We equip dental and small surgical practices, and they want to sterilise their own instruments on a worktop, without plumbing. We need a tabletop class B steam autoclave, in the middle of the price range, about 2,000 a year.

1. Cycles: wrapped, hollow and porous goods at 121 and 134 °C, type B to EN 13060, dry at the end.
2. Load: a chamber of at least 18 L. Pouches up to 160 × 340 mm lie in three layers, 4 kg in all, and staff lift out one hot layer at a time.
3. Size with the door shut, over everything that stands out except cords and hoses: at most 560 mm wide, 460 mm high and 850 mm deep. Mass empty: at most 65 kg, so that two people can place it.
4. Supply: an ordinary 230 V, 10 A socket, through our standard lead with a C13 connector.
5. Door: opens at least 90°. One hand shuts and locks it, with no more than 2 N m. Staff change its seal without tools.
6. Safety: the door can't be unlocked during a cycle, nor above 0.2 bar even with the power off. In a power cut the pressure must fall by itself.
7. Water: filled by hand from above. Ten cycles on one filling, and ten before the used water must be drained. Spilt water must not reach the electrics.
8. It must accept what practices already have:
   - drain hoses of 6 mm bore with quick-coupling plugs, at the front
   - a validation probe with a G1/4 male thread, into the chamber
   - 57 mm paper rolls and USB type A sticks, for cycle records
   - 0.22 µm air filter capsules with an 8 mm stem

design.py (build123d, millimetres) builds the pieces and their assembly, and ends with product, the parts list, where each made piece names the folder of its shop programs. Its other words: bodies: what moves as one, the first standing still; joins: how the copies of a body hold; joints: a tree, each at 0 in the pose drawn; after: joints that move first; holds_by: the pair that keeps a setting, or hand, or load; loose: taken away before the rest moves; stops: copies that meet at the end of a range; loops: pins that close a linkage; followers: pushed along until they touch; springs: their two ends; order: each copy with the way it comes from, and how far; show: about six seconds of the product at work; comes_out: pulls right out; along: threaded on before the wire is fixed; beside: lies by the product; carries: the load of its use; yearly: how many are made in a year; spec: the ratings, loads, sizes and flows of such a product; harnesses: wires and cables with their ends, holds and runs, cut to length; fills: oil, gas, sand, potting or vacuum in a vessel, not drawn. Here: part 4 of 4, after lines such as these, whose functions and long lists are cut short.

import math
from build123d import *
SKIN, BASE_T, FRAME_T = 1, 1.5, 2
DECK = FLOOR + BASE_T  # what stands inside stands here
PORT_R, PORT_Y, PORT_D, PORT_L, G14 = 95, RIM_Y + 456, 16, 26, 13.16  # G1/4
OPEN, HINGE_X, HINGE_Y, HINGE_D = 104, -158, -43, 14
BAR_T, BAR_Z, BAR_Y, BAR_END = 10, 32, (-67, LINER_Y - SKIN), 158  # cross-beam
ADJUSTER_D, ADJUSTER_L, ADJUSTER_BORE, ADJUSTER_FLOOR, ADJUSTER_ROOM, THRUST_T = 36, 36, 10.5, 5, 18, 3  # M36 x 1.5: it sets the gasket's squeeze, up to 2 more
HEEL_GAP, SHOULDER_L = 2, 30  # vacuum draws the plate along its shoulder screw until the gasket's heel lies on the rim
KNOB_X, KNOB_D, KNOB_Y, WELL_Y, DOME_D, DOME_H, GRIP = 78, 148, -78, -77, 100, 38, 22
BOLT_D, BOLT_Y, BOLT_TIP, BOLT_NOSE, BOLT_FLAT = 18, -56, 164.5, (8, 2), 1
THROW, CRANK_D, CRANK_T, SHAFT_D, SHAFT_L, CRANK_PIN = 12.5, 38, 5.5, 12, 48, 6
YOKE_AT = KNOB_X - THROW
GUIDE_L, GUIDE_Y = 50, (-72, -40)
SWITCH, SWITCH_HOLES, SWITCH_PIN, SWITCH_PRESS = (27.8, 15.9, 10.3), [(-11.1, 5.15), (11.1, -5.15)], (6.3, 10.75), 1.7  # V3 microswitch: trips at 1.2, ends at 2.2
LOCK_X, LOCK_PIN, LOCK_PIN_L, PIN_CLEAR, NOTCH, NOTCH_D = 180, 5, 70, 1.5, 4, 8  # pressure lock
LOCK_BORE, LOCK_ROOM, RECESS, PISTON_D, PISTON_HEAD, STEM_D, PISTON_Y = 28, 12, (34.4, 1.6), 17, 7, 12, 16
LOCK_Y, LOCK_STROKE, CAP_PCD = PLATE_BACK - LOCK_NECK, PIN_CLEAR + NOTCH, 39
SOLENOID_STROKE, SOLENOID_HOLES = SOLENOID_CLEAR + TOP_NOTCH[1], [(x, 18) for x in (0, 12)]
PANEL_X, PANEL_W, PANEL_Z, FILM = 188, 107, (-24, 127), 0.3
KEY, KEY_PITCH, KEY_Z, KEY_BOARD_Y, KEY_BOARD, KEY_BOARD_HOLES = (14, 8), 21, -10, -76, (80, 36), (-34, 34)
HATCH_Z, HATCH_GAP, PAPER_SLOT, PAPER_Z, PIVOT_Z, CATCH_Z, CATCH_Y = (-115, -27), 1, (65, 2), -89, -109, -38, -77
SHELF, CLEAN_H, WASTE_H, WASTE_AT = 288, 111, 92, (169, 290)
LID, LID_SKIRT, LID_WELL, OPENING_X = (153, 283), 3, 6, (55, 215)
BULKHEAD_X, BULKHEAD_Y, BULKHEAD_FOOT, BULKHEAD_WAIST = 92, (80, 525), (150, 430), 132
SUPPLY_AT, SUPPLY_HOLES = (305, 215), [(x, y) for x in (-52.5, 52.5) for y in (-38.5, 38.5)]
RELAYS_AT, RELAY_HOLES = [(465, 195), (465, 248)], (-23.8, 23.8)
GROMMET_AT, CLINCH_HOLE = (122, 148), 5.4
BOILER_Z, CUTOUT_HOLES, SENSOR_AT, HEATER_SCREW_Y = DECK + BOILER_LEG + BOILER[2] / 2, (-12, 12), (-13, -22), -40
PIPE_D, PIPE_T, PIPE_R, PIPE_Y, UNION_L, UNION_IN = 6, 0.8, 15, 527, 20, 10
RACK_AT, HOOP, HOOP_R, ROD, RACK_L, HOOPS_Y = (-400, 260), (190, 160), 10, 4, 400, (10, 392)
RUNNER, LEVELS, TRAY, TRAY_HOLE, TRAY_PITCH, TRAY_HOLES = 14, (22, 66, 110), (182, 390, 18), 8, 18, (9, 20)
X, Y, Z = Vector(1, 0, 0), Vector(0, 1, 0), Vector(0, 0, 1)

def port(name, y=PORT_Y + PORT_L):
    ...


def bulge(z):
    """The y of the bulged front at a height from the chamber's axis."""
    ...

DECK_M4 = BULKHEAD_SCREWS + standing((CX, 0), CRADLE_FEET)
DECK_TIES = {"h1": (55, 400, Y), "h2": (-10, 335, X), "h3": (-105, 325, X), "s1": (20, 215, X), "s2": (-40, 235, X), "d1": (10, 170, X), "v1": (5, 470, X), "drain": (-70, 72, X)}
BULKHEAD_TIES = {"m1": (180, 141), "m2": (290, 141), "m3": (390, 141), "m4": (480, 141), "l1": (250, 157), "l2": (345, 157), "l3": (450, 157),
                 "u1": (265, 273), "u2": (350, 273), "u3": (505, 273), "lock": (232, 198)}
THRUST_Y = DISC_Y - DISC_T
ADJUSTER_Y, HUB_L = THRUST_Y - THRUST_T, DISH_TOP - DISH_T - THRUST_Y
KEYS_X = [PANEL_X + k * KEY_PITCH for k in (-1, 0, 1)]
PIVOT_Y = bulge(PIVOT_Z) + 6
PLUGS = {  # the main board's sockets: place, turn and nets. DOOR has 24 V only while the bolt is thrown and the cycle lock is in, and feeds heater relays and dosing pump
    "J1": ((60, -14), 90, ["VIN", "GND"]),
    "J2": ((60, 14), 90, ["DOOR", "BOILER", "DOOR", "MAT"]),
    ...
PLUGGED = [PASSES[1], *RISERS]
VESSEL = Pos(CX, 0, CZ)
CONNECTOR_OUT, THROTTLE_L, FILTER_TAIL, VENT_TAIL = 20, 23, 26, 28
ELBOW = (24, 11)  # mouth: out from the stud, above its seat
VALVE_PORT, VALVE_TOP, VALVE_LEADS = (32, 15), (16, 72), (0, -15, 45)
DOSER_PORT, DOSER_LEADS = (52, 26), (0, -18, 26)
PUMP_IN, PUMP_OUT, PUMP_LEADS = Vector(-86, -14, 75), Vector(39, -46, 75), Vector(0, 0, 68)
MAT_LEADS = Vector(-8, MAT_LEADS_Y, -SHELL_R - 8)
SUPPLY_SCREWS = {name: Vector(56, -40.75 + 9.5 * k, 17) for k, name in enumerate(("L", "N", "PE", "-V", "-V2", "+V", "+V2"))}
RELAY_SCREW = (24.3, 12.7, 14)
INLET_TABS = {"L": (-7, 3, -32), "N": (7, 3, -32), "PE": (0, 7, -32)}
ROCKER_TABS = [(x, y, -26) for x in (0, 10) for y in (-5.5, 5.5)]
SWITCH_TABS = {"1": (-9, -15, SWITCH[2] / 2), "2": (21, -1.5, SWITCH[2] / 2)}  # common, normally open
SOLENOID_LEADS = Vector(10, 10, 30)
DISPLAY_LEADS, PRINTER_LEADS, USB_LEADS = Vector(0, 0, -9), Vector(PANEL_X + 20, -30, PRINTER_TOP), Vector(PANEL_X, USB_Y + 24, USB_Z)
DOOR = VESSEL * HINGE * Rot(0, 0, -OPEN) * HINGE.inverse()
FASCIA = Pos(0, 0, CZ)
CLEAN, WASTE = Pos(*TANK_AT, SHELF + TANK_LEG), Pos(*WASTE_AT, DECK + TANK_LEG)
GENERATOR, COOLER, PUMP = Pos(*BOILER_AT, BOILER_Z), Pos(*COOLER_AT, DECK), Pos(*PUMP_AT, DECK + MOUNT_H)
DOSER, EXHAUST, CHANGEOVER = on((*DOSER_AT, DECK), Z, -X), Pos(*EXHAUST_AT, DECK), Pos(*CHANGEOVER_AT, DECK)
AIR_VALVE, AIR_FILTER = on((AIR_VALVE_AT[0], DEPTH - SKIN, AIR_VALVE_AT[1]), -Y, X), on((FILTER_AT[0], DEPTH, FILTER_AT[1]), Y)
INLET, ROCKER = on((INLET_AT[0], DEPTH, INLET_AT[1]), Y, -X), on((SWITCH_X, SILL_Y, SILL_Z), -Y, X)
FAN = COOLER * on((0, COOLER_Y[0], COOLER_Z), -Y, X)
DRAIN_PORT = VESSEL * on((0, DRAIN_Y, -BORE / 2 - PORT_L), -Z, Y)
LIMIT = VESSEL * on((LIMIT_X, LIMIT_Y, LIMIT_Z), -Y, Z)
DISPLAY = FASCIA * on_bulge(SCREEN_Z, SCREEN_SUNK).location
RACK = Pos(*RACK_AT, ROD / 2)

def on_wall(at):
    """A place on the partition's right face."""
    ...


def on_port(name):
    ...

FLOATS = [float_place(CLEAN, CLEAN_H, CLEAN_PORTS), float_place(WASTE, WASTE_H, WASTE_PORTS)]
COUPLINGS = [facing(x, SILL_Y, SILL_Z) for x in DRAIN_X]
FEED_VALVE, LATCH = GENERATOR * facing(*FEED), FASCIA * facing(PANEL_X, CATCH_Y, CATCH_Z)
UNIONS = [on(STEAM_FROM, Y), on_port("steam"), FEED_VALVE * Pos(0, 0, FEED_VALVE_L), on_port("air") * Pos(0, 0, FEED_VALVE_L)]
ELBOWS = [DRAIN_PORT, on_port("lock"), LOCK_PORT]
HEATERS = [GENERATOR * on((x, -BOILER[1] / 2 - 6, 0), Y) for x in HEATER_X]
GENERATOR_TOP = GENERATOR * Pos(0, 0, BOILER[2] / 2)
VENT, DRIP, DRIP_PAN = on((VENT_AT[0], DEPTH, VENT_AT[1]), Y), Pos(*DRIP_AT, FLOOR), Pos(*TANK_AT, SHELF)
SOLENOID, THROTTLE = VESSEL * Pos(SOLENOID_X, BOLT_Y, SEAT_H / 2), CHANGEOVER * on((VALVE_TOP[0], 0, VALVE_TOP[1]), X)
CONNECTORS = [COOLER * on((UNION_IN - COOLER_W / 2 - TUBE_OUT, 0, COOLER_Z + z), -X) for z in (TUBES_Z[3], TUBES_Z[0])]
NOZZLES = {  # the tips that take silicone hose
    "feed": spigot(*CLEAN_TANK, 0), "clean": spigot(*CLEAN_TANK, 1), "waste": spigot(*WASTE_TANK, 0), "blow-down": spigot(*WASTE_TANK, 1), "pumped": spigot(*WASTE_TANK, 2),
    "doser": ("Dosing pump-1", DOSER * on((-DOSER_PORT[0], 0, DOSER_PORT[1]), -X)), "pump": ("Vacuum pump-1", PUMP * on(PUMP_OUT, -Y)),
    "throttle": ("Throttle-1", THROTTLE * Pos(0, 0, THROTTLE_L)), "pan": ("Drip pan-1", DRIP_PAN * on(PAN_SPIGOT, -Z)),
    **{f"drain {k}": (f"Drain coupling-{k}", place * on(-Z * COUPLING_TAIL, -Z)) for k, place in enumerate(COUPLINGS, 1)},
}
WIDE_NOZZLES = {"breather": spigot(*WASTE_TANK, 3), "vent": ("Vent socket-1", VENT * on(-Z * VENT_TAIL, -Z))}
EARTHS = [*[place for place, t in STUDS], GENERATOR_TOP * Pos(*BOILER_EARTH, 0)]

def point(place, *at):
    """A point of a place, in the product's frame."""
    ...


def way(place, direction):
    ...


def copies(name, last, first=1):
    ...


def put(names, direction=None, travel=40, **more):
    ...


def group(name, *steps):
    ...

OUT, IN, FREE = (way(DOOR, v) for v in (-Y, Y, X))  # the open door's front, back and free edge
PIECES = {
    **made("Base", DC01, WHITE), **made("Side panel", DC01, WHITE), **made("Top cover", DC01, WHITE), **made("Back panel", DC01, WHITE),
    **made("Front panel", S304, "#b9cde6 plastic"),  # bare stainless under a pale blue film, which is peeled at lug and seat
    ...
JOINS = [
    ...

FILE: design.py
    *[[name, "Fin pack-1", "press"] for name in copies("Hairpin", 2)],
    *[[name, other, "solder"] for name in copies("Hairpin", 2) for other in ("Return bend-1", "Fan shroud-1")],  # silver solder at the bend, tin solder at the galvanised shroud
    *[[name, hoop, "weld"] for name in copies("Rack runner", 6) for hoop in copies("Rack hoop", 2)], ["Rack stop-1", "Rack hoop-2", "weld"],  # resistance welds
]

EARTH_WAYS = [[[200, 0, 0]], [[200, 0, 0]], [[0, -50, 0], [150, 0, 0]], [[0, 0, 45], [0, 40, 0], [280, 0, 0]], [[0, 75, 0], [280, 0, 0]]]  # all from the open right side
ORDER = [
    group("vessel", put("Chamber-1"), put("Front plate-1", Y, 480), put(copies("Port boss", 7), Y), put("Port boss-8", -Z),
          group("cradle", put("Cradle-1"), put(copies("Cradle nut", 2), Z), put("Earth stud-5", -Y)), put("@cradle", -Z, 60),
          put("Heating mat-1", in_place="wound"), put(["Jacket-1", "Rear jacket-1"], in_place="wound"), put([*copies("Jacket strap", 2), "Rear strap-1"], in_place="tied"), put("End pad-1", Y),
          put("Strainer-1", path=[[0, 0, 30], [0, -450, 0]]), put(copies("Dowel", 4), -Y), put(["Lug pad-1", "Seat pad-1"], -Y),
          group("front", put("Front panel-1"), put("Rim seal-1", Y), put("Sill seal-1", -Y)), put("@front", -Y, 60),
          group("lug", put("Hinge lug-1"), put("Hinge bush-1", Z), put("Hinge bush-2", -Z)),
          group("seat", put("Lock seat-1"), put("Switch plate-1", -Y), put(["Door switch-1", "Door switch plunger-1"], -Y), put(copies("Switch washer", 4), -Y),
                put(copies("Switch screw", 2) + copies("Setting screw", 2), -Y), put(["Cycle lock-1", "Cycle lock pin-1"], Z), put(copies("Cycle lock screw", 2), Z)),
          put("@lug", -Y), put("@seat", -Y), put(copies("Vessel screw", 4), Y, 60), put("Lock cylinder-1", Y), put("Lock spring-1", Y, 60),
          group("piston", put("Lock piston-1"), put("Locking pin-1", -Y)), put("@piston", Y, 110), put("Diaphragm-1", Y), put("Lock cap-1", Y), put(copies("Cap screw", 4), Y),
          put("Elbow-3", Y), put("Elbow-1", -Z), put(["Elbow-2", "Union-2", "Air check valve-1", "Relief neck-1", "Probe neck-1", "Chamber probe-1", "Pressure transmitter-1"], Y, 60),
          put(["Relief valve-1", "Test plug-1", "Union-4"], Y),
          group("printer", put("Printer-1"), put("Paper roll-1", path=[[0, 0, 7], [0, -80, 0]]), put(["Hatch latch-1", "Latch plunger-1"], -Y, 60),
                group("hatch", put("Printer hatch-1"), put("Latch strike-1", Y)), put("@hatch", -Y), put("Hatch pin-1", X), put("Hatch pin-2", -X)),
          put("@printer", -Y), put(copies("Front screw", 8, 5), Y)),
    group("keys", put("Key board-1"), *[put([f"Key switch-{k}", f"Key stem-{k}"], -Y) for k in (1, 2, 3)], put(copies("Key", 3), -Y)),
    group("fascia", put("Fascia-1"), put(copies("Fascia insert", 4), Y), put(["Overlay-1", "USB plate-1"], -Y), put(["Display-1", "USB module-1"], Y, 100),
          put("@keys", Y, 100), put(copies("Fascia screw", 4), Y, 100)),
    group("generator", put("Steam generator-1"), *[put(f"Generator plug-{k}", -inward) for k, (mouth, inward) in enumerate(PLUGGED, 1)],
          put([*copies("Cartridge heater", 2), "Feed valve-1"], -Y, 110), put("Union-3", -Y), put("Union-1", Y),
          put([*copies("Heater screw", 2), "Cut-out-1", "Generator sensor-1"], Z), put(copies("Cut-out screw", 2), Z)),
    group("condenser", put("Fan shroud-1"), put("Fin pack-1", Y), put(copies("Hairpin", 2), X, 180), put("Return bend-1", -X), put(copies("Tube connector", 2), -X),
          put("Fan-1", -Y), put(copies("Fan screw", 4), -Y)),
    group("changeover", put("Changeover valve-1"), put("Throttle-1", X)),
    group("waste", put("Waste tank-1"), put("Waste tank lid-1", Z), put("Float seal-2", -Y), put("Float switch-2", -Y, 60)),
    group("partition", put("Partition-1"), put(copies("Standoff", 4) + copies("Earth stud", 2) + copies("Partition nut", 6, 3), -X), put(copies("Partition nut", 2), Z),
          put("Grommet-1", X), put("Drip pan-1", Z), put("Clean tank-1", Z), put(copies("Tank screw", 4), -Z),
          put("Float seal-1", -Y), put("Float switch-1", -Y, 60), put(["Main board-1", "Power supply-1", *copies("Heater relay", 2)], X),
          put(copies("Board screw", 4) + copies("Relay screw", 4), X), put(copies("Supply washer", 4), -X), put(copies("Supply screw", 4), -X)),
    group("back", put("Back panel-1"), put(["Earth stud-3", *copies("Unit stud", 12, 11)], Y), put(["Mains inlet-1", "Filter socket-1", "Vent socket-1"], Y), put("Filter seal-1", Y),
          put(["Filter nut-1", "Vent nut-1", "Solenoid valve-2"], -Y), put(copies("Unit nut", 12, 11), -Y)),
    group("crank", put("Crank-1"), put("Crank pin-1", IN), group("bridge", put("Crank bridge-1"), put("Crank bush-1", IN)), put("@bridge", OUT, 60),
          put("Wave washer-1", OUT, 60), put("Shim ring-1", OUT, 60), put("Crank circlip-1", OUT, 60)),
    group("plate", put("Sealing plate-1"), put("Centre boss-1", OUT), put("Door disc-1", OUT), put("Gasket-1", IN)),
    group("door", put(["Bolt guide-1", "Thrust block-1"]), put("Beam bar-1", Z), put("Beam bar-2", -Z), put("Stop post-1", Z, 90), put(copies("Liner stay", 2), IN),
          put("Adjuster-1", OUT), put("Stop ring-1", IN), put("Adjuster screw-1", -Vector(FREE), 15), put("Door liner-1", IN), put(copies("Liner screw", 4), IN), put("Thrust washer-1", IN), put("@plate", IN),
          put("Plate spring-1", OUT, 60), put("Centre screw-1", OUT, 60),
          put("Bolt-1", FREE, 140), put("Yoke-1", OUT), put(copies("Yoke screw", 2), OUT), put("@crank", OUT), put(copies("Bridge screw", 4), OUT)),
    group("cover", put("Door cover-1"), put(copies("Door insert", 4), IN)),
    group("rack", put(copies("Rack hoop", 2)), put(copies("Rack runner", 6), -Y, 420), put("Rack stop-1", Y), put(copies("Rack foot", 4), in_place="opened"),
          put(copies("Tray", 3), -Y, 420), put("Tray handle-1", path=[[0, 0, 19], [0, -400, 0]])),
    group("top", put("Top cover-1"), put("Tank apron-1", -Z)),
    put("Base-1"), put(copies("Floor rail", 2), -Z), put(["Earth stud-4", *copies("Unit stud", 10), "Drip grommet-1"], -Z), put(copies("Foot", 4), -Z),
    put(copies("Foot nut", 4) + copies("Pump mount", 4), Z), put(copies("Drain coupling", 2), -Y), put(copies("Coupling nut", 2), Y),
    put(["Mains switch-1", "Rocker-1"], -Y), put(copies("Generator spacer", 4), Z), put("Lagging-1", Z), put("@generator", Z, 80), put(copies("Generator screw", 4), -Z),
    put(["Dosing pump-1", "Solenoid valve-1", "Vacuum pump-1"], Z), put("@changeover", Z), put(copies("Unit nut", 10), Z, 15),
    put("@condenser", Z), put(copies("Shroud screw", 2), -Z), put("@vessel", Z, 200), put(copies("Leg screw", 2), -Z),
    put("Steam pipe-1", Y), put("@partition", path=[[0, 0, 35], [250, 0, 0]]), put(copies("Deck screw", len(DECK_M4)), -Z), put("@waste", path=[[0, 0, 33], [200, 0, 0]]),
    put(copies("Tank screw", 8, 5), -Z), put("Shelf rail-1", Y, 620), put(copies("Rail screw", 2), Z), put("Rail screw-3", -Y),
    put("@back", Y, 100), put([*copies("Back screw", 2), "Rail screw-4"], Y), put(copies("Hose clip", len(NOZZLES)) + copies("Vent clip", 2), in_place="opened"),
    *[put(f"Earth {name}-{k}", path=path) for k, path in enumerate(EARTH_WAYS, 1) for name in ("washer", "nut")], put("Earth washer-6", Z, 15), put("Earth screw-1", Z, 15),
    put("@door", FREE, 80), put("Hinge pin-1", Z, 100), put("Hinge circlip-1", Z), put("Hinge circlip-2", -Z),  # adjuster, stop ring and door switch are set now, against the thrown bolt
    put("@fascia", -Y, 100), put(copies("Front screw", 4), path=[[0, 55, 0], [200, 0, 0]]),
    put("@cover", path=[[3.5 * v for v in FREE], [100 * v for v in OUT]]), put(copies("Liner screw", 8, 5), IN), put("Knob-1", OUT), put("Knob pin-1", FREE),
    put("Side panel-1", X), put("Side panel-2", -X), put("@top", Z, 60),
    *[put(copies(name, last, last - 6), side) for last, side in ((7, X), (14, -X)) for name in ("Panel washer", "Panel screw")],
    put("Tank lid-1", Z), put("Air filter-1", Y), put("@rack", Z, 200),
]

SHUT = OPEN  # the door's joint counts from open
HATCH_PUSH, HATCH_SWING = -1.45, 91
TRAY_OUT = TRAY[1]
KEY_TRAVEL = 0.25


# Wiring and hoses

def end(copy, by, place, at, out, **more):
    return {"on": copy, "by": by, "at": point(place, at), "out": way(place, out), **more}


def terminals(copy, by, place, pins, out):
    middle = sum(map(Vector, pins.values()), Vector()) / len(pins)
    return end(copy, by, place, middle, out, pins={pin: point(place, at) for pin, at in pins.items()}, **({"row": way(place, Z)} if by == "fork" else {}))


def sockets(*refs):
    return {ref: {"board": "Main board-1", "ref": ref} for ref in refs}


def ties(radius, *names):
    """Cable ties round a bundle of that radius, on the bars of partition and base."""
    wall = {name: {"tie": "Partition-1", "at": [BULKHEAD_X + radius if radius > 0 else BULKHEAD_X - FRAME_T + radius, *at], "along": list(Y)} for name, at in BULKHEAD_TIES.items()}
    deck = {name: {"tie": "Base-1", "at": [x, y, DECK + radius], "along": list(along)} for name, (x, y, along) in DECK_TIES.items()}
    return {name: (wall | deck)[name] for name in names}


def breakout(at, along):
    return {"at": list(at), "along": list(along)}


def fanned(ref, size, amps, *units):
    """The wires from a socket's pins, in turn, to the pins of units: each its end's name and its number of pins."""
    pins = [f"{name}.{k + 1}" for name, count in units for k in range(count)]
    colours = {"+24V": "red", "+5V": "orange", "GND": "black"}
    return [[net, f"{ref}.{k}", pin, f"{size} {colours.get(net, 'white')}", amps] for k, (net, pin) in enumerate(zip(PLUGS[ref][2], pins), 1)]


def harness(name, ends, holds, runs, wires):
    return {"name": name, "after": "Back screw-2", "ends": ends, "holds": holds, "runs": runs, "wires": wires}


def hose(name, kind, a, b, *via, holds={}):
    return {"name": name, "after": "Back screw-2", "ends": {"a": a, "b": b}, "holds": holds, "runs": [["a", *via, "b"]],
            "cables": [{"kind": kind, "d": {PTFE: 6, SILICONE: 8, WIDE: 14}[kind], "from": "a", "to": "b"}]}


def earth(copy, k, out):
    return {"on": copy, "by": "ring M4", "at": point(EARTHS[k - 1], 0, 0, 0), "out": list(out), "row": way(EARTHS[k - 1], Z)}


def union(k):
    return end(f"Union-{k}", "fitting", UNIONS[k - 1], Z * UNION_L, Z)


def elbow(k):
    return end(f"Elbow-{k}", "fitting", ELBOWS[k - 1], (ELBOW[0], 0, ELBOW[1]), X)


def valve_port(copy, place, side, at=VALVE_PORT):
    return end(copy, "fitting", place, (side * at[0], 0, at[1]), X * side)


def nozzle(name):
    copy, place = (NOZZLES | WIDE_NOZZLES)[name]
    return end(copy, "fitting", place, (0, 0, 0), Z)


def relay(k, side):
    return terminals(f"Heater relay-{k}", "fork", on_wall(RELAYS_AT[k - 1]), {str(n): (side * RELAY_SCREW[0], s * RELAY_SCREW[1], RELAY_SCREW[2]) for n, s in ((1, -1), (2, 1))}, X * side)


def supply(*pins):
    return terminals("Power supply-1", "fork", on_wall(SUPPLY_AT), {pin: SUPPLY_SCREWS[pin] for pin in pins}, X)


# Pressure, steam and vacuum run in PTFE with compression fittings; silicone carries only open flows, and is stretched 14 onto its spigot under a clip
PTFE, SILICONE, WIDE = "PTFE steam hose 6x4", "silicone hose 8x6", "silicone hose 14x10"
EXHAUST_VALVE, AIR_INLET, DIVERTER, DOSING = ("Solenoid valve-1", EXHAUST), ("Solenoid valve-2", AIR_VALVE), ("Changeover valve-1", CHANGEOVER), ("Dosing pump-1", DOSER)
COOLER_ENDS = [end(f"Tube connector-{k}", "fitting", place, Z * (CONNECTOR_OUT + UNION_IN), Z) for k, place in enumerate(CONNECTORS, 1)]

HARNESSES = [
    harness("Mains", {
        "inlet": terminals("Mains inlet-1", "spade 6.3", INLET, INLET_TABS, -Z), "switch": terminals("Mains switch-1", "spade 6.3", ROCKER, dict(zip("1234", ROCKER_TABS)), -Z),
        **{name: earth(f"Earth stud-{k}", k, out) for k, (name, out) in enumerate((("earth", Y), ("bond", Y), ("back", -Z), ("base", X), ("vessel", X)), 1)},
        "block": earth("Steam generator-1", 6, -Y), "supply": supply("L", "N", "PE"), "relay1": relay(1, 1), "relay2": relay(2, 1),
        "cutout": terminals("Cut-out-1", "spade 6.3", GENERATOR_TOP, {"1": (0, -6, 22), "2": (0, 6, 22)}, Z), "mat": end("Heating mat-1", "lead", VESSEL, MAT_LEADS + Y * 9, -Z),
        **{f"heater{k}": end(f"Cartridge heater-{k}", "lead", place, (0, 0, 0), -Z) for k, place in enumerate(HEATERS, 1)},
        "neutral": {"by": "splice", "at": [-60, 330, DECK + 6], "along": list(X)}},
        {**ties(5, "m1", "m2", "m3", "m4"), **ties(4.5, "h1", "h2", "h3"), "rear": breakout((135, 545, 185), Z), "boiler": breakout((-165, 285, 95), Z)},
        [{"via": ["switch", 225, [175, 75, 70], [135, 115, 125], "m1", 115, "m2", 105, "m3", 92, "m4", 100, "rear"], "cover": "sleeve"},
         {"via": ["m3", 115, [125, 415, 165], "supply"], "cover": "sleeve"}, ["rear", 100, "inlet"], ["rear", 70, "earth"], ["rear", 53, "bond"], ["rear", 85, "back"],
         {"via": ["rear", 57, "relay1"], "cover": "sleeve"}, {"via": ["rear", 110, [125, 545, 235], "relay2"], "cover": "sleeve"},
         {"via": ["m3", 240, [108, 440, 134], [100, 462, 95], [65, 450, 40], "h1", 110, "h2"], "cover": "sleeve"},
         ["h2", 53, "neutral", 48, "h3", 115, "boiler", 155, [-190, 330, 150], "cutout"],
         ["h1", 49, "base"], ["h1", 75, "vessel"], ["boiler", 140, [-178, 350, 100], "block"],
         ["h2", 115, "mat"], ["boiler", 60, "heater2"], ["boiler", 115, [-205, 280, 105], "heater1"]],
        [["L", "inlet.L", "switch.1", "1.5 mm2 brown", 8], ["N", "inlet.N", "switch.2", "1.5 mm2 blue", 8],
         ["PE", "inlet.PE", "earth.1", "1.5 mm2 green-yellow"], ["PE", "bond.1", "supply.PE", "1 mm2 green-yellow"],
         *[["PE", f"{a}.1", f"{b}.1", "1 mm2 PTFE green-yellow"] for a, b in (("bond", "back"), ("back", "base"), ("base", "vessel"), ("vessel", "block"))],
         ["L1", "switch.3", "relay1.1", "1.5 mm2 brown", 8], ["L1", "relay1.1", "relay2.1", "1 mm2 brown", 3.6], ["L1", "relay2.1", "supply.L", "0.75 mm2 brown", 0.6],
         ["N1", "switch.4", "supply.N", "1.5 mm2 blue", 8], ["N1", "supply.N", "neutral.1", "1.5 mm2 PTFE blue", 7.4],
         ["L2", "relay1.2", "cutout.1", "1 mm2 PTFE brown", 4.4], ["L4", "relay2.2", "mat.1", "0.75 mm2 PTFE brown", 3], ["N1", "neutral.1", "mat.2", "0.75 mm2 PTFE blue", 3],
         *[wire for k in (1, 2) for wire in (["L3", "cutout.2", f"heater{k}.1", "0.75 mm2 PTFE brown", 2.2], ["N1", "neutral.1", f"heater{k}.2", "0.75 mm2 PTFE blue", 2.2])]]),
    harness("Supply and chamber sensors", {
        **sockets("J1", "J2", "J7"), "supply": supply("+V", "-V"), "relay1": relay(1, -1), "relay2": relay(2, -1),
        "probe": end("Chamber probe-1", "lead", on_port("probe"), Z * 24, Z), "pressure": end("Pressure transmitter-1", "lead", on_port("pressure"), Z * 38, Z)},
        {**ties(3.2, "u1", "u2"), **ties(1.6, "u3"), "down": breakout((125, 400, 262), -Z), "ports": breakout((-10, 535, 185), -Z)},
        [["J1", 140, [145, 225, 240], "u1", 90, "u2", 65, "down", 70, "supply"], ["J2", 110, "u1"], ["J7", 120, "u1"], ["down", 90, [125, 405, 215], "relay1"], ["down", 40, "relay2"],
         ["u2", 160, "u3", 175, [80, 545, 255], "ports", 55, "pressure"], ["ports", 95, "probe"]],
        [["VIN", "J1.1", "supply.+V", "AWG18 red", 4.4], ["GND", "J1.2", "supply.-V", "AWG18 black", 4.4],
         *fanned("J2", "AWG24", 0.02, ("relay1", 2), ("relay2", 2)), *fanned("J7", "AWG24 PTFE", 0.01, ("probe", 2), ("pressure", 3))]),

    harness("Pump and valves", {
        "J3": {**sockets("J3")["J3"], "keyed": "a red housing"}, **sockets("J4"), "pump": end("Vacuum pump-1", "lead", PUMP, PUMP_LEADS, Z), "fan": end("Fan-1", "lead", FAN, (59.8, 0, 12), X),
        **{name: end(copy, "lead", place, VALVE_LEADS, -Y) for name, (copy, place) in (("air", AIR_INLET), ("change", DIVERTER), ("exhaust", EXHAUST_VALVE))}},
        {**ties(3.3, "l1", "l2", "l3"), **ties(1.5, "v1"), "rear": breakout((80, 548, 152), -X)},
        [["J3", 70, "l1"], {"via": ["l1", 100, "l2", 110, "l3", 170, [150, 520, 160], "pump"], "cover": "sleeve"}, ["J4", 130, [135, 200, 158], "l1"],
         ["l3", 115, [100, 530, 158], "rear", 75, "fan"], ["rear", 180, [20, 565, 220], "air"],
         {"via": ["rear", 210, [55, 490, 130], [45, 470, 60], "v1"], "cover": "sleeve"}, ["v1", 90, "change"], ["v1", 205, [-50, 465, 88], [-110, 438, 85], "exhaust"]],
        [*fanned("J3", "AWG20", 2.1, ("pump", 2)), *fanned("J4", "AWG24 PTFE", 0.25, ("fan", 2), ("air", 2), ("change", 2), ("exhaust", 2))]),
    harness("Dosing pump", {**sockets("J5"), "pump": end(*DOSING[:1], "lead", DOSER, DOSER_LEADS, -Y)}, ties(1.5, "d1"),
            [["J5", 235, [115, 126, 150], [BULKHEAD_X, GROMMET_AT[0] + 2.5, GROMMET_AT[1]], [65, 135, 120], [50, 165, 50], "d1", 80, "pump"]], fanned("J5", "AWG22", 0.75, ("pump", 2))),
    harness("Heater sensors", {**sockets("J6"), "boiler": end("Generator sensor-1", "lead", GENERATOR_TOP, (*SENSOR_AT, 14), Z), "mat": end("Heating mat-1", "lead", VESSEL, MAT_LEADS - Y * 9, -Z)},
            ties(1.5, "s1", "s2"), [{"via": ["J6", 260, [115, 117, 150], [BULKHEAD_X, GROMMET_AT[0] - 2.5, GROMMET_AT[1]], [62, 125, 115], [55, 200, 50], "s1"], "cover": "sleeve"},
                                    {"via": ["s1", 70, "s2", 105, "mat"], "cover": "sleeve"}, {"via": ["s2", 295, [-150, 250, 60], [-200, 310, 130], "boiler"], "cover": "sleeve"}],
            fanned("J6", "AWG24 PTFE", 0.01, ("boiler", 2), ("mat", 2))),
    harness("Panel", {
        **sockets("J9"), "keys": {"board": "Key board-1", "ref": "J1"}, "display": end("Display-1", "JST PH 4", DISPLAY, DISPLAY_LEADS, -Z, row=list(X)),
        "usb": end("USB module-1", "JST PH 4", FASCIA, USB_LEADS, Y, row=list(X)), "printer": end("Printer-1", "lead", FASCIA, PRINTER_LEADS, Z),
        "door": terminals("Door switch-1", "solder", LIMIT, SWITCH_TABS, -Y), "lock": end("Cycle lock-1", "lead", SOLENOID, SOLENOID_LEADS, Y)},
        {"bay": breakout((165, 60, 235), -Y), "window": breakout((190, 5, 250), -Y)},
        [["J9", 75, "bay", 70, "window", 75, "keys"], ["window", 90, "display"], ["window", 75, "printer"], ["window", 90, "door"], ["window", 100, "lock"], ["bay", 195, [188, 30, 130], "usb"]],
        fanned("J9", "AWG26 PTFE", 0.8, ("keys", 5), ("display", 4), ("usb", 4), ("printer", 3), ("door", 2), ("lock", 4))),
    harness("Levels", {**sockets("J8"), **{name: end(f"Float switch-{k}", "lead", FLOATS[k - 1], Z * 12, Z) for k, name in ((1, "clean"), (2, "waste"))}}, {},
            [["J8", 110, [135, 110, 295], "clean"], ["J8", 245, [205, 135, 200], [220, 118, 125], "waste"]], fanned("J8", "AWG26", 0.01, ("clean", 2), ("waste", 2))),
    hose("Feed hose", SILICONE, nozzle("feed"), nozzle("doser"), 430, [175, 98, 265], [195, 105, 170], [165, 118, 85], [90, 112, 62]),
    hose("Clean drain hose", SILICONE, nozzle("clean"), nozzle("drain 1"), 535, [210, 95, 265], [215, 65, 160], [150, 55, 75], [60, 68, 55], "drain", 145, holds=ties(4, "drain")),
    hose("Waste drain hose", SILICONE, nozzle("waste"), nozzle("drain 2"), 120),
    hose("Drip hose", SILICONE, nozzle("pan"), end("Drip grommet-1", "fitting", DRIP, Z * (BASE_T + 1.5), Z), 260),
    hose("Injection hose", PTFE, valve_port(*DOSING, 1, DOSER_PORT), union(3), 225, [-178, 160, 46]),
    hose("Chamber drain hose", PTFE, elbow(1), valve_port(*EXHAUST_VALVE, 1), 72),
    hose("Condenser hose", PTFE, valve_port(*EXHAUST_VALVE, -1), COOLER_ENDS[0], 280, [-215, 510, 38], [-222, 565, 70], [-195, 586, 130]),
    hose("Condensate hose", PTFE, COOLER_ENDS[1], valve_port(*DIVERTER, -1), 175, [-175, 548, 48]),
    hose("Suction hose", PTFE, valve_port(*DIVERTER, 1), end("Vacuum pump-1", "fitting", PUMP, PUMP_IN, -X), 145),
    hose("Blow-down hose", SILICONE, nozzle("throttle"), nozzle("blow-down"), 215, [70, 500, 85], [130, 492, 52]),
    hose("Pump hose", SILICONE, nozzle("pump"), nozzle("pumped"), 62),
    hose("Vent hose", WIDE, nozzle("breather"), nozzle("vent"), 153),
    hose("Filter hose", PTFE, end("Filter socket-1", "fitting", AIR_FILTER, -Z * FILTER_TAIL, -Z), valve_port(*AIR_INLET, 1), 170, [105, 540, 335]),
    hose("Air hose", PTFE, valve_port(*AIR_INLET, -1), union(4), 220, [-80, 580, 275], [-20, 578, 238]),
    hose("Lock hose", PTFE, elbow(2), elbow(3), 290, [80, 455, 183], "lock", 180, [80, 115, 201], holds=ties(-3, "lock")),  # it falls all the way to the chamber
]

SEAL, FILTER_GRIP = ["Gasket-1", "Chamber-1"], ["Filter seal-1", "Air filter-1"]
AJAR = SHUT - 0.3  # the hand pushes the door so far; the bolt's nose draws it home
KNOB_GRIP = point(DOOR, KNOB_X, KNOB_Y - 27, 0)  # the hand swings the door by its knob, and holds it shut there as it turns
HATCH_GRIP, DRAG = point(FASCIA, PANEL_X, bulge(CATCH_Z), CATCH_Z), ["Wave washer-1", "Shim ring-1"]
DOOR_CURVE = [[0, 0.7], [SHUT - 5, 0.7], [SHUT - 1, 6], [AJAR, 28]]
KNOB_CURVE = [[0, 70], [65, 70], [80, 350], [105, 450], [115, 260], [150, 170], [180, 70]]


USUAL = "usual for such a bought unit"


def act(name, joint, start, stop, grip, at, by, curve, source="worked"):
    return {"act": name, "joint": joint, "from": start, "to": stop, "grip": grip, "at": at, "hold": "Base-1", "by": by, "curve": curve, "source": source}


ACTS = [
    act("lift", "tank lid", 0, 40, "Tank lid-1", point(CLEAN, LID[0] / 2 - 4, 0, CLEAN_H + 1), [], [[0, 1.2], [40, 1.2]]),
    act("switch on", "mains", 0, 16, "Rocker-1", point(ROCKER, 10, 0, 5), ["the bought switch's toggle spring"], [[0, 0], [6, 5], [9, 0], [16, -2]], USUAL),
    {**act("slide a tray into the rack", "tray 2", TRAY_OUT, 0, "Tray-2", point(RACK, 0, HOOPS_Y[1] + ROD / 2 - TRAY[1], LEVELS[1] + 12), [["Tray-2", "Rack runner-3"]], [[TRAY_OUT, 0.8], [0, 0.8]]),
     "hold": "Rack hoop-1"},
    act("door", "door", 0, AJAR, "Knob-1", KNOB_GRIP, [SEAL], DOOR_CURVE),
    act("turn the knob to throw the bolt", "knob", 0, 180, "Knob-1", KNOB_GRIP, [DRAG, "the bolt's nose drawing the door onto its gasket"], KNOB_CURVE),
    act("key press", "key 3", 0, KEY_TRAVEL, "Key-3", point(FASCIA, KEYS_X[2], KEY_BOARD_Y - 12, KEY_Z), ["the bought switch's dome"], [[0, 0], [0.15, 3.4], [0.22, 1.8], [KEY_TRAVEL, 4]], USUAL),
    act("turn the knob to draw the bolt", "knob", 180, 0, "Knob-1", KNOB_GRIP, [DRAG, "the gasket's load on the bolt"], [[180, 70], [120, 260], [70, 70], [0, 70]]),
    act("pull the door open", "door", SHUT - 3, 0, "Knob-1", KNOB_GRIP, [["Hinge pin-1", "Hinge bush-2"]], [[SHUT - 3, 0.7], [0, 0.7]]),
    act("press the printer hatch to release it", "hatch", 0, HATCH_PUSH, "Printer hatch-1", HATCH_GRIP, ["the bought latch's spring"], [[0, 4], [HATCH_PUSH, 6]], USUAL),
    {"act": "plug in the drain hose", "mate": "quick-coupling plug", "at": point(COUPLINGS[1], 0, 0, 32), "hold": "Drain coupling-2", "by": ["the bought coupling's valve spring and seal"],
     "curve": [[0, 0], [8, 15], [14, 30]], "source": USUAL},
    act("pull the air filter out", "filter", 0, 20, "Air filter-1", point(AIR_FILTER, 0, 0, 13), [FILTER_GRIP], [[0, 10], [2, 7], [9, 7], [13, 0], [20, 0]]),
]

product = {
    "name": "Tabletop class B steam autoclave, 23 L",
    "yearly": 2000,
    "pieces": PIECES,
    "bodies": {
        "cabinet": ["Base-1"],
        "door": ["Thrust block-1", "Adjuster-1", "Stop ring-1", "Adjuster screw-1", "Thrust washer-1", *copies("Liner stay", 2),
                 *copies("Beam bar", 2), "Bolt guide-1", "Stop post-1", "Hinge pin-1", *copies("Hinge circlip", 2), "Door liner-1", *copies("Liner screw", 8),
                 "Plate spring-1", "Crank bridge-1", "Crank bush-1", "Wave washer-1", *copies("Bridge screw", 4), "Door cover-1", *copies("Door insert", 4)],
        "plate": ["Sealing plate-1", "Gasket-1", "Door disc-1", "Centre boss-1", "Centre screw-1"],
        "knob": ["Knob-1", "Knob pin-1", "Crank-1", "Crank pin-1", "Shim ring-1", "Crank circlip-1"],
        "bolt": ["Bolt-1", "Yoke-1", *copies("Yoke screw", 2)],
        "piston": ["Lock piston-1", "Locking pin-1"],  # the diaphragm flexes after it
        "solenoid pin": ["Cycle lock pin-1"], "filter": ["Air filter-1"],
        "plunger": ["Door switch plunger-1"], "rocker": ["Rocker-1"], "hatch": ["Printer hatch-1", "Latch strike-1"], "latch": ["Latch plunger-1"], "lid": ["Tank lid-1"],
        **{f"key {k}": [f"Key-{k}", f"Key stem-{k}"] for k in (1, 2, 3)}, "tray 1": ["Tray-1"], "tray 2": ["Tray-2"], "tray 3": ["Tray-3", "Tray handle-1"],
    },
    "joins": JOINS,
    "joints": [
        {"name": "door", "type": "hinge", "on": "cabinet", "moves": "door", "at": point(DOOR, HINGE_X, HINGE_Y, 0), "axis": list(Z), "range": [0, SHUT], "holds_by": "hand"},  # open, it swings freely; shut, the bolt holds it
        {"name": "plate", "type": "slide", "on": "door", "moves": "plate", "at": point(DOOR, 0, ADJUSTER_Y - ADJUSTER_FLOOR / 2, 0), "axis": IN, "range": [0, HEEL_GAP], "holds_by": "load"},
        {"name": "knob", "type": "hinge", "on": "door", "moves": "knob", "at": point(DOOR, KNOB_X, BAR_Y[0], 0), "axis": IN, "range": [0, 180], "after": {"door": SHUT},
         "holds_by": DRAG},  # it turns with the door open too
        {"name": "bolt", "type": "slide", "on": "door", "moves": "bolt", "at": point(DOOR, BAR_END - GUIDE_L / 2, BOLT_Y, 0), "axis": FREE, "range": [0, 2 * THROW]},
        {"name": "pressure lock", "type": "slide", "on": "cabinet", "moves": "piston", "at": point(VESSEL, LOCK_X, PISTON_Y, 0), "axis": list(-Y), "range": [0, LOCK_STROKE],
         "after": {"door": SHUT, "knob": 180}, "holds_by": "load"},
        {"name": "cycle lock", "type": "slide", "on": "cabinet", "moves": "solenoid pin", "at": point(SOLENOID, 0, 0, 0), "axis": list(-Z), "range": [0, SOLENOID_STROKE],
         "after": {"door": SHUT, "knob": 180}},
        {"name": "filter", "type": "slide", "on": "cabinet", "moves": "filter", "at": point(AIR_FILTER, 0, 0, 0), "axis": list(Y), "range": [0, 20], "comes_out": True, "holds_by": FILTER_GRIP},
        {"name": "door switch", "type": "slide", "on": "cabinet", "moves": "plunger", "at": point(LIMIT, *SWITCH_PIN, SWITCH[2] / 2), "axis": list(X), "range": [0, 2.2]},
        {"name": "mains", "type": "hinge", "on": "cabinet", "moves": "rocker", "at": point(ROCKER, 0, 0, 1.1), "axis": list(Z), "range": [0, 16]},
        {"name": "hatch", "type": "hinge", "on": "cabinet", "moves": "hatch", "at": point(FASCIA, PANEL_X, PIVOT_Y, PIVOT_Z), "axis": list(X), "range": [HATCH_PUSH, HATCH_SWING],
         "holds_by": ["Latch strike-1", "Latch plunger-1"]},
        {"name": "latch", "type": "slide", "on": "cabinet", "moves": "latch", "at": point(LATCH, 0, 0, 0), "axis": list(-Y), "range": [-1.8, 14]},
        {"name": "tank lid", "type": "slide", "on": "cabinet", "moves": "lid", "at": point(CLEAN, 0, 0, CLEAN_H), "axis": list(Z), "range": [0, 40], "loose": True},
        *[{"name": f"key {k}", "type": "slide", "on": "cabinet", "moves": f"key {k}", "at": point(FASCIA, x, KEY_BOARD_Y - 3, KEY_Z), "axis": list(Y), "range": [0, KEY_TRAVEL]} for k, x in enumerate(KEYS_X, 1)],
        *[{"name": f"tray {k}", "type": "slide", "on": "cabinet", "moves": f"tray {k}", "at": point(RACK, 0, RACK_L / 2, z), "axis": list(-Y), "range": [0, TRAY_OUT], "comes_out": True}
          for k, z in enumerate(LEVELS, 1)],
    ],
    "stops": [
        {"joint": "door", "at": 0, "between": ["Stop post-1", "Hinge lug-1"]}, {"joint": "door", "at": SHUT, "between": SEAL},
        {"joint": "plate", "at": 0, "between": ["Door disc-1", "Thrust washer-1"]}, {"joint": "filter", "at": 0, "between": ["Air filter-1", "Filter socket-1"]},
        {"joint": "cycle lock", "at": SOLENOID_STROKE, "between": ["Cycle lock pin-1", "Bolt-1"]},
        *[{"joint": "knob", "at": at, "between": ["Crank pin-1", "Yoke-1"]} for at in (0, 180)],
        {"joint": "pressure lock", "at": 0, "between": ["Lock piston-1", "Diaphragm-1"]}, {"joint": "pressure lock", "at": LOCK_STROKE, "between": ["Locking pin-1", "Bolt-1"]},
        {"joint": "hatch", "at": HATCH_PUSH, "between": ["Latch strike-1", "Hatch latch-1"]}, {"joint": "hatch", "at": HATCH_SWING, "between": ["Printer hatch-1", "Fascia-1"]},
        *[{"joint": f"tray {k}", "at": 0, "between": [f"Tray-{k}", "Rack stop-1"]} for k in (1, 2, 3)],
    ],
    "loops": [{"between": ["bolt", "knob"], "type": "slot", "at": point(DOOR, YOKE_AT, BOLT_Y - 2, 0), "axis": IN, "along": list(Z)}],
    "followers": [{"joint": "door switch", "between": ["Door switch plunger-1", "Bolt-1"], "toward": -1}, {"joint": "latch", "between": ["Latch plunger-1", "Latch strike-1"], "toward": 1}],
    "springs": [{"copy": "Lock spring-1", "from": ["cabinet", point(VESSEL, LOCK_X, 0, 0)], "to": ["piston", point(VESSEL, LOCK_X, PISTON_Y, 0)]},
                {"copy": "Plate spring-1", "from": ["door", point(DOOR, 0, ADJUSTER_Y - ADJUSTER_FLOOR, 0)], "to": ["plate", point(DOOR, 0, THRUST_Y - SHOULDER_L, 0)]}],
    "beside": [*copies("Rack hoop", 2), *copies("Rack runner", 6), "Rack stop-1", *copies("Rack foot", 4), *copies("Tray", 3), "Tray handle-1"],
    "harnesses": HARNESSES,
    "order": ORDER,
    "show": [{"move": {"door": SHUT}, "seconds": 1.5}, {"move": {"knob": 180}, "seconds": 1}, {"move": {"mains": 16}, "seconds": 0.3}, {"light": True, "seconds": 0.3},
             {"move": {"key 3": KEY_TRAVEL}, "seconds": 0.2}, {"move": {"key 3": 0, "cycle lock": SOLENOID_STROKE}, "seconds": 0.2}, {"move": {"pressure lock": LOCK_STROKE}, "seconds": 0.4},
             {"move": {"pressure lock": 0}, "seconds": 0.3}, {"move": {"cycle lock": 0}, "seconds": 0.2}, {"move": {"knob": 0}, "seconds": 0.8}, {"move": {"door": 0}, "seconds": 1.2}],
    "fills": [{"in": "Clean tank-1", "of": "water", "litres": 3.5}],
    "carries": [{"on": ["Chamber-1"], "newtons": 60}],
    "spec": {
        "size": [None, None, 410], "grams": 56000, "volts": 230, "watts": 1810, "bar": 2.3, "range_c": [5, 138],
        "hot": {**dict.fromkeys(copies("Cartridge heater", 2), 200), "Heating mat-1": 150},
        "wetted": ["Chamber-1", "Port boss-1", "Sealing plate-1", "Gasket-1", "Rack hoop-1", "Rack runner-1", "Tray-1", "Steam generator-1", "Steam pipe-1"], "meets": ["water", "ethanol", "autoclave"],
        "mates": [["Probe neck-1", "G1/4"]],  # takes the validation probe in place of the test plug
        "loads": [{"in": "Chamber-1", "bar": 2.8}, {"joint": "knob", "newton_metres": 4}],
        "work": [{"drive": "knob", "by": "hand", "out": "bolt", "travel": 2 * THROW, "newtons": 200}],
        "flows": [{"of": "steam", "bar": 2.3, "in": point(UNIONS[2], 0, 0, UNION_L - 2), "out": point(VESSEL, port("steam", PORT_Y + 5)), "bore": 3.5},
                  {"of": "water", "bar": 2.3, "in": point(DRAIN_PORT, 0, 0, -14), "out": point(DRAIN_PORT, ELBOW[0] - 2, 0, ELBOW[1]), "bore": 3.5},
                  {"of": "steam", "bar": 2.3, **{mouth: [x + 2, y, z] for mouth, (x, y, z) in zip(("in", "out"), (tube["at"] for tube in COOLER_ENDS))}, "bore": 4}],
        "acts": ACTS,
    },
}
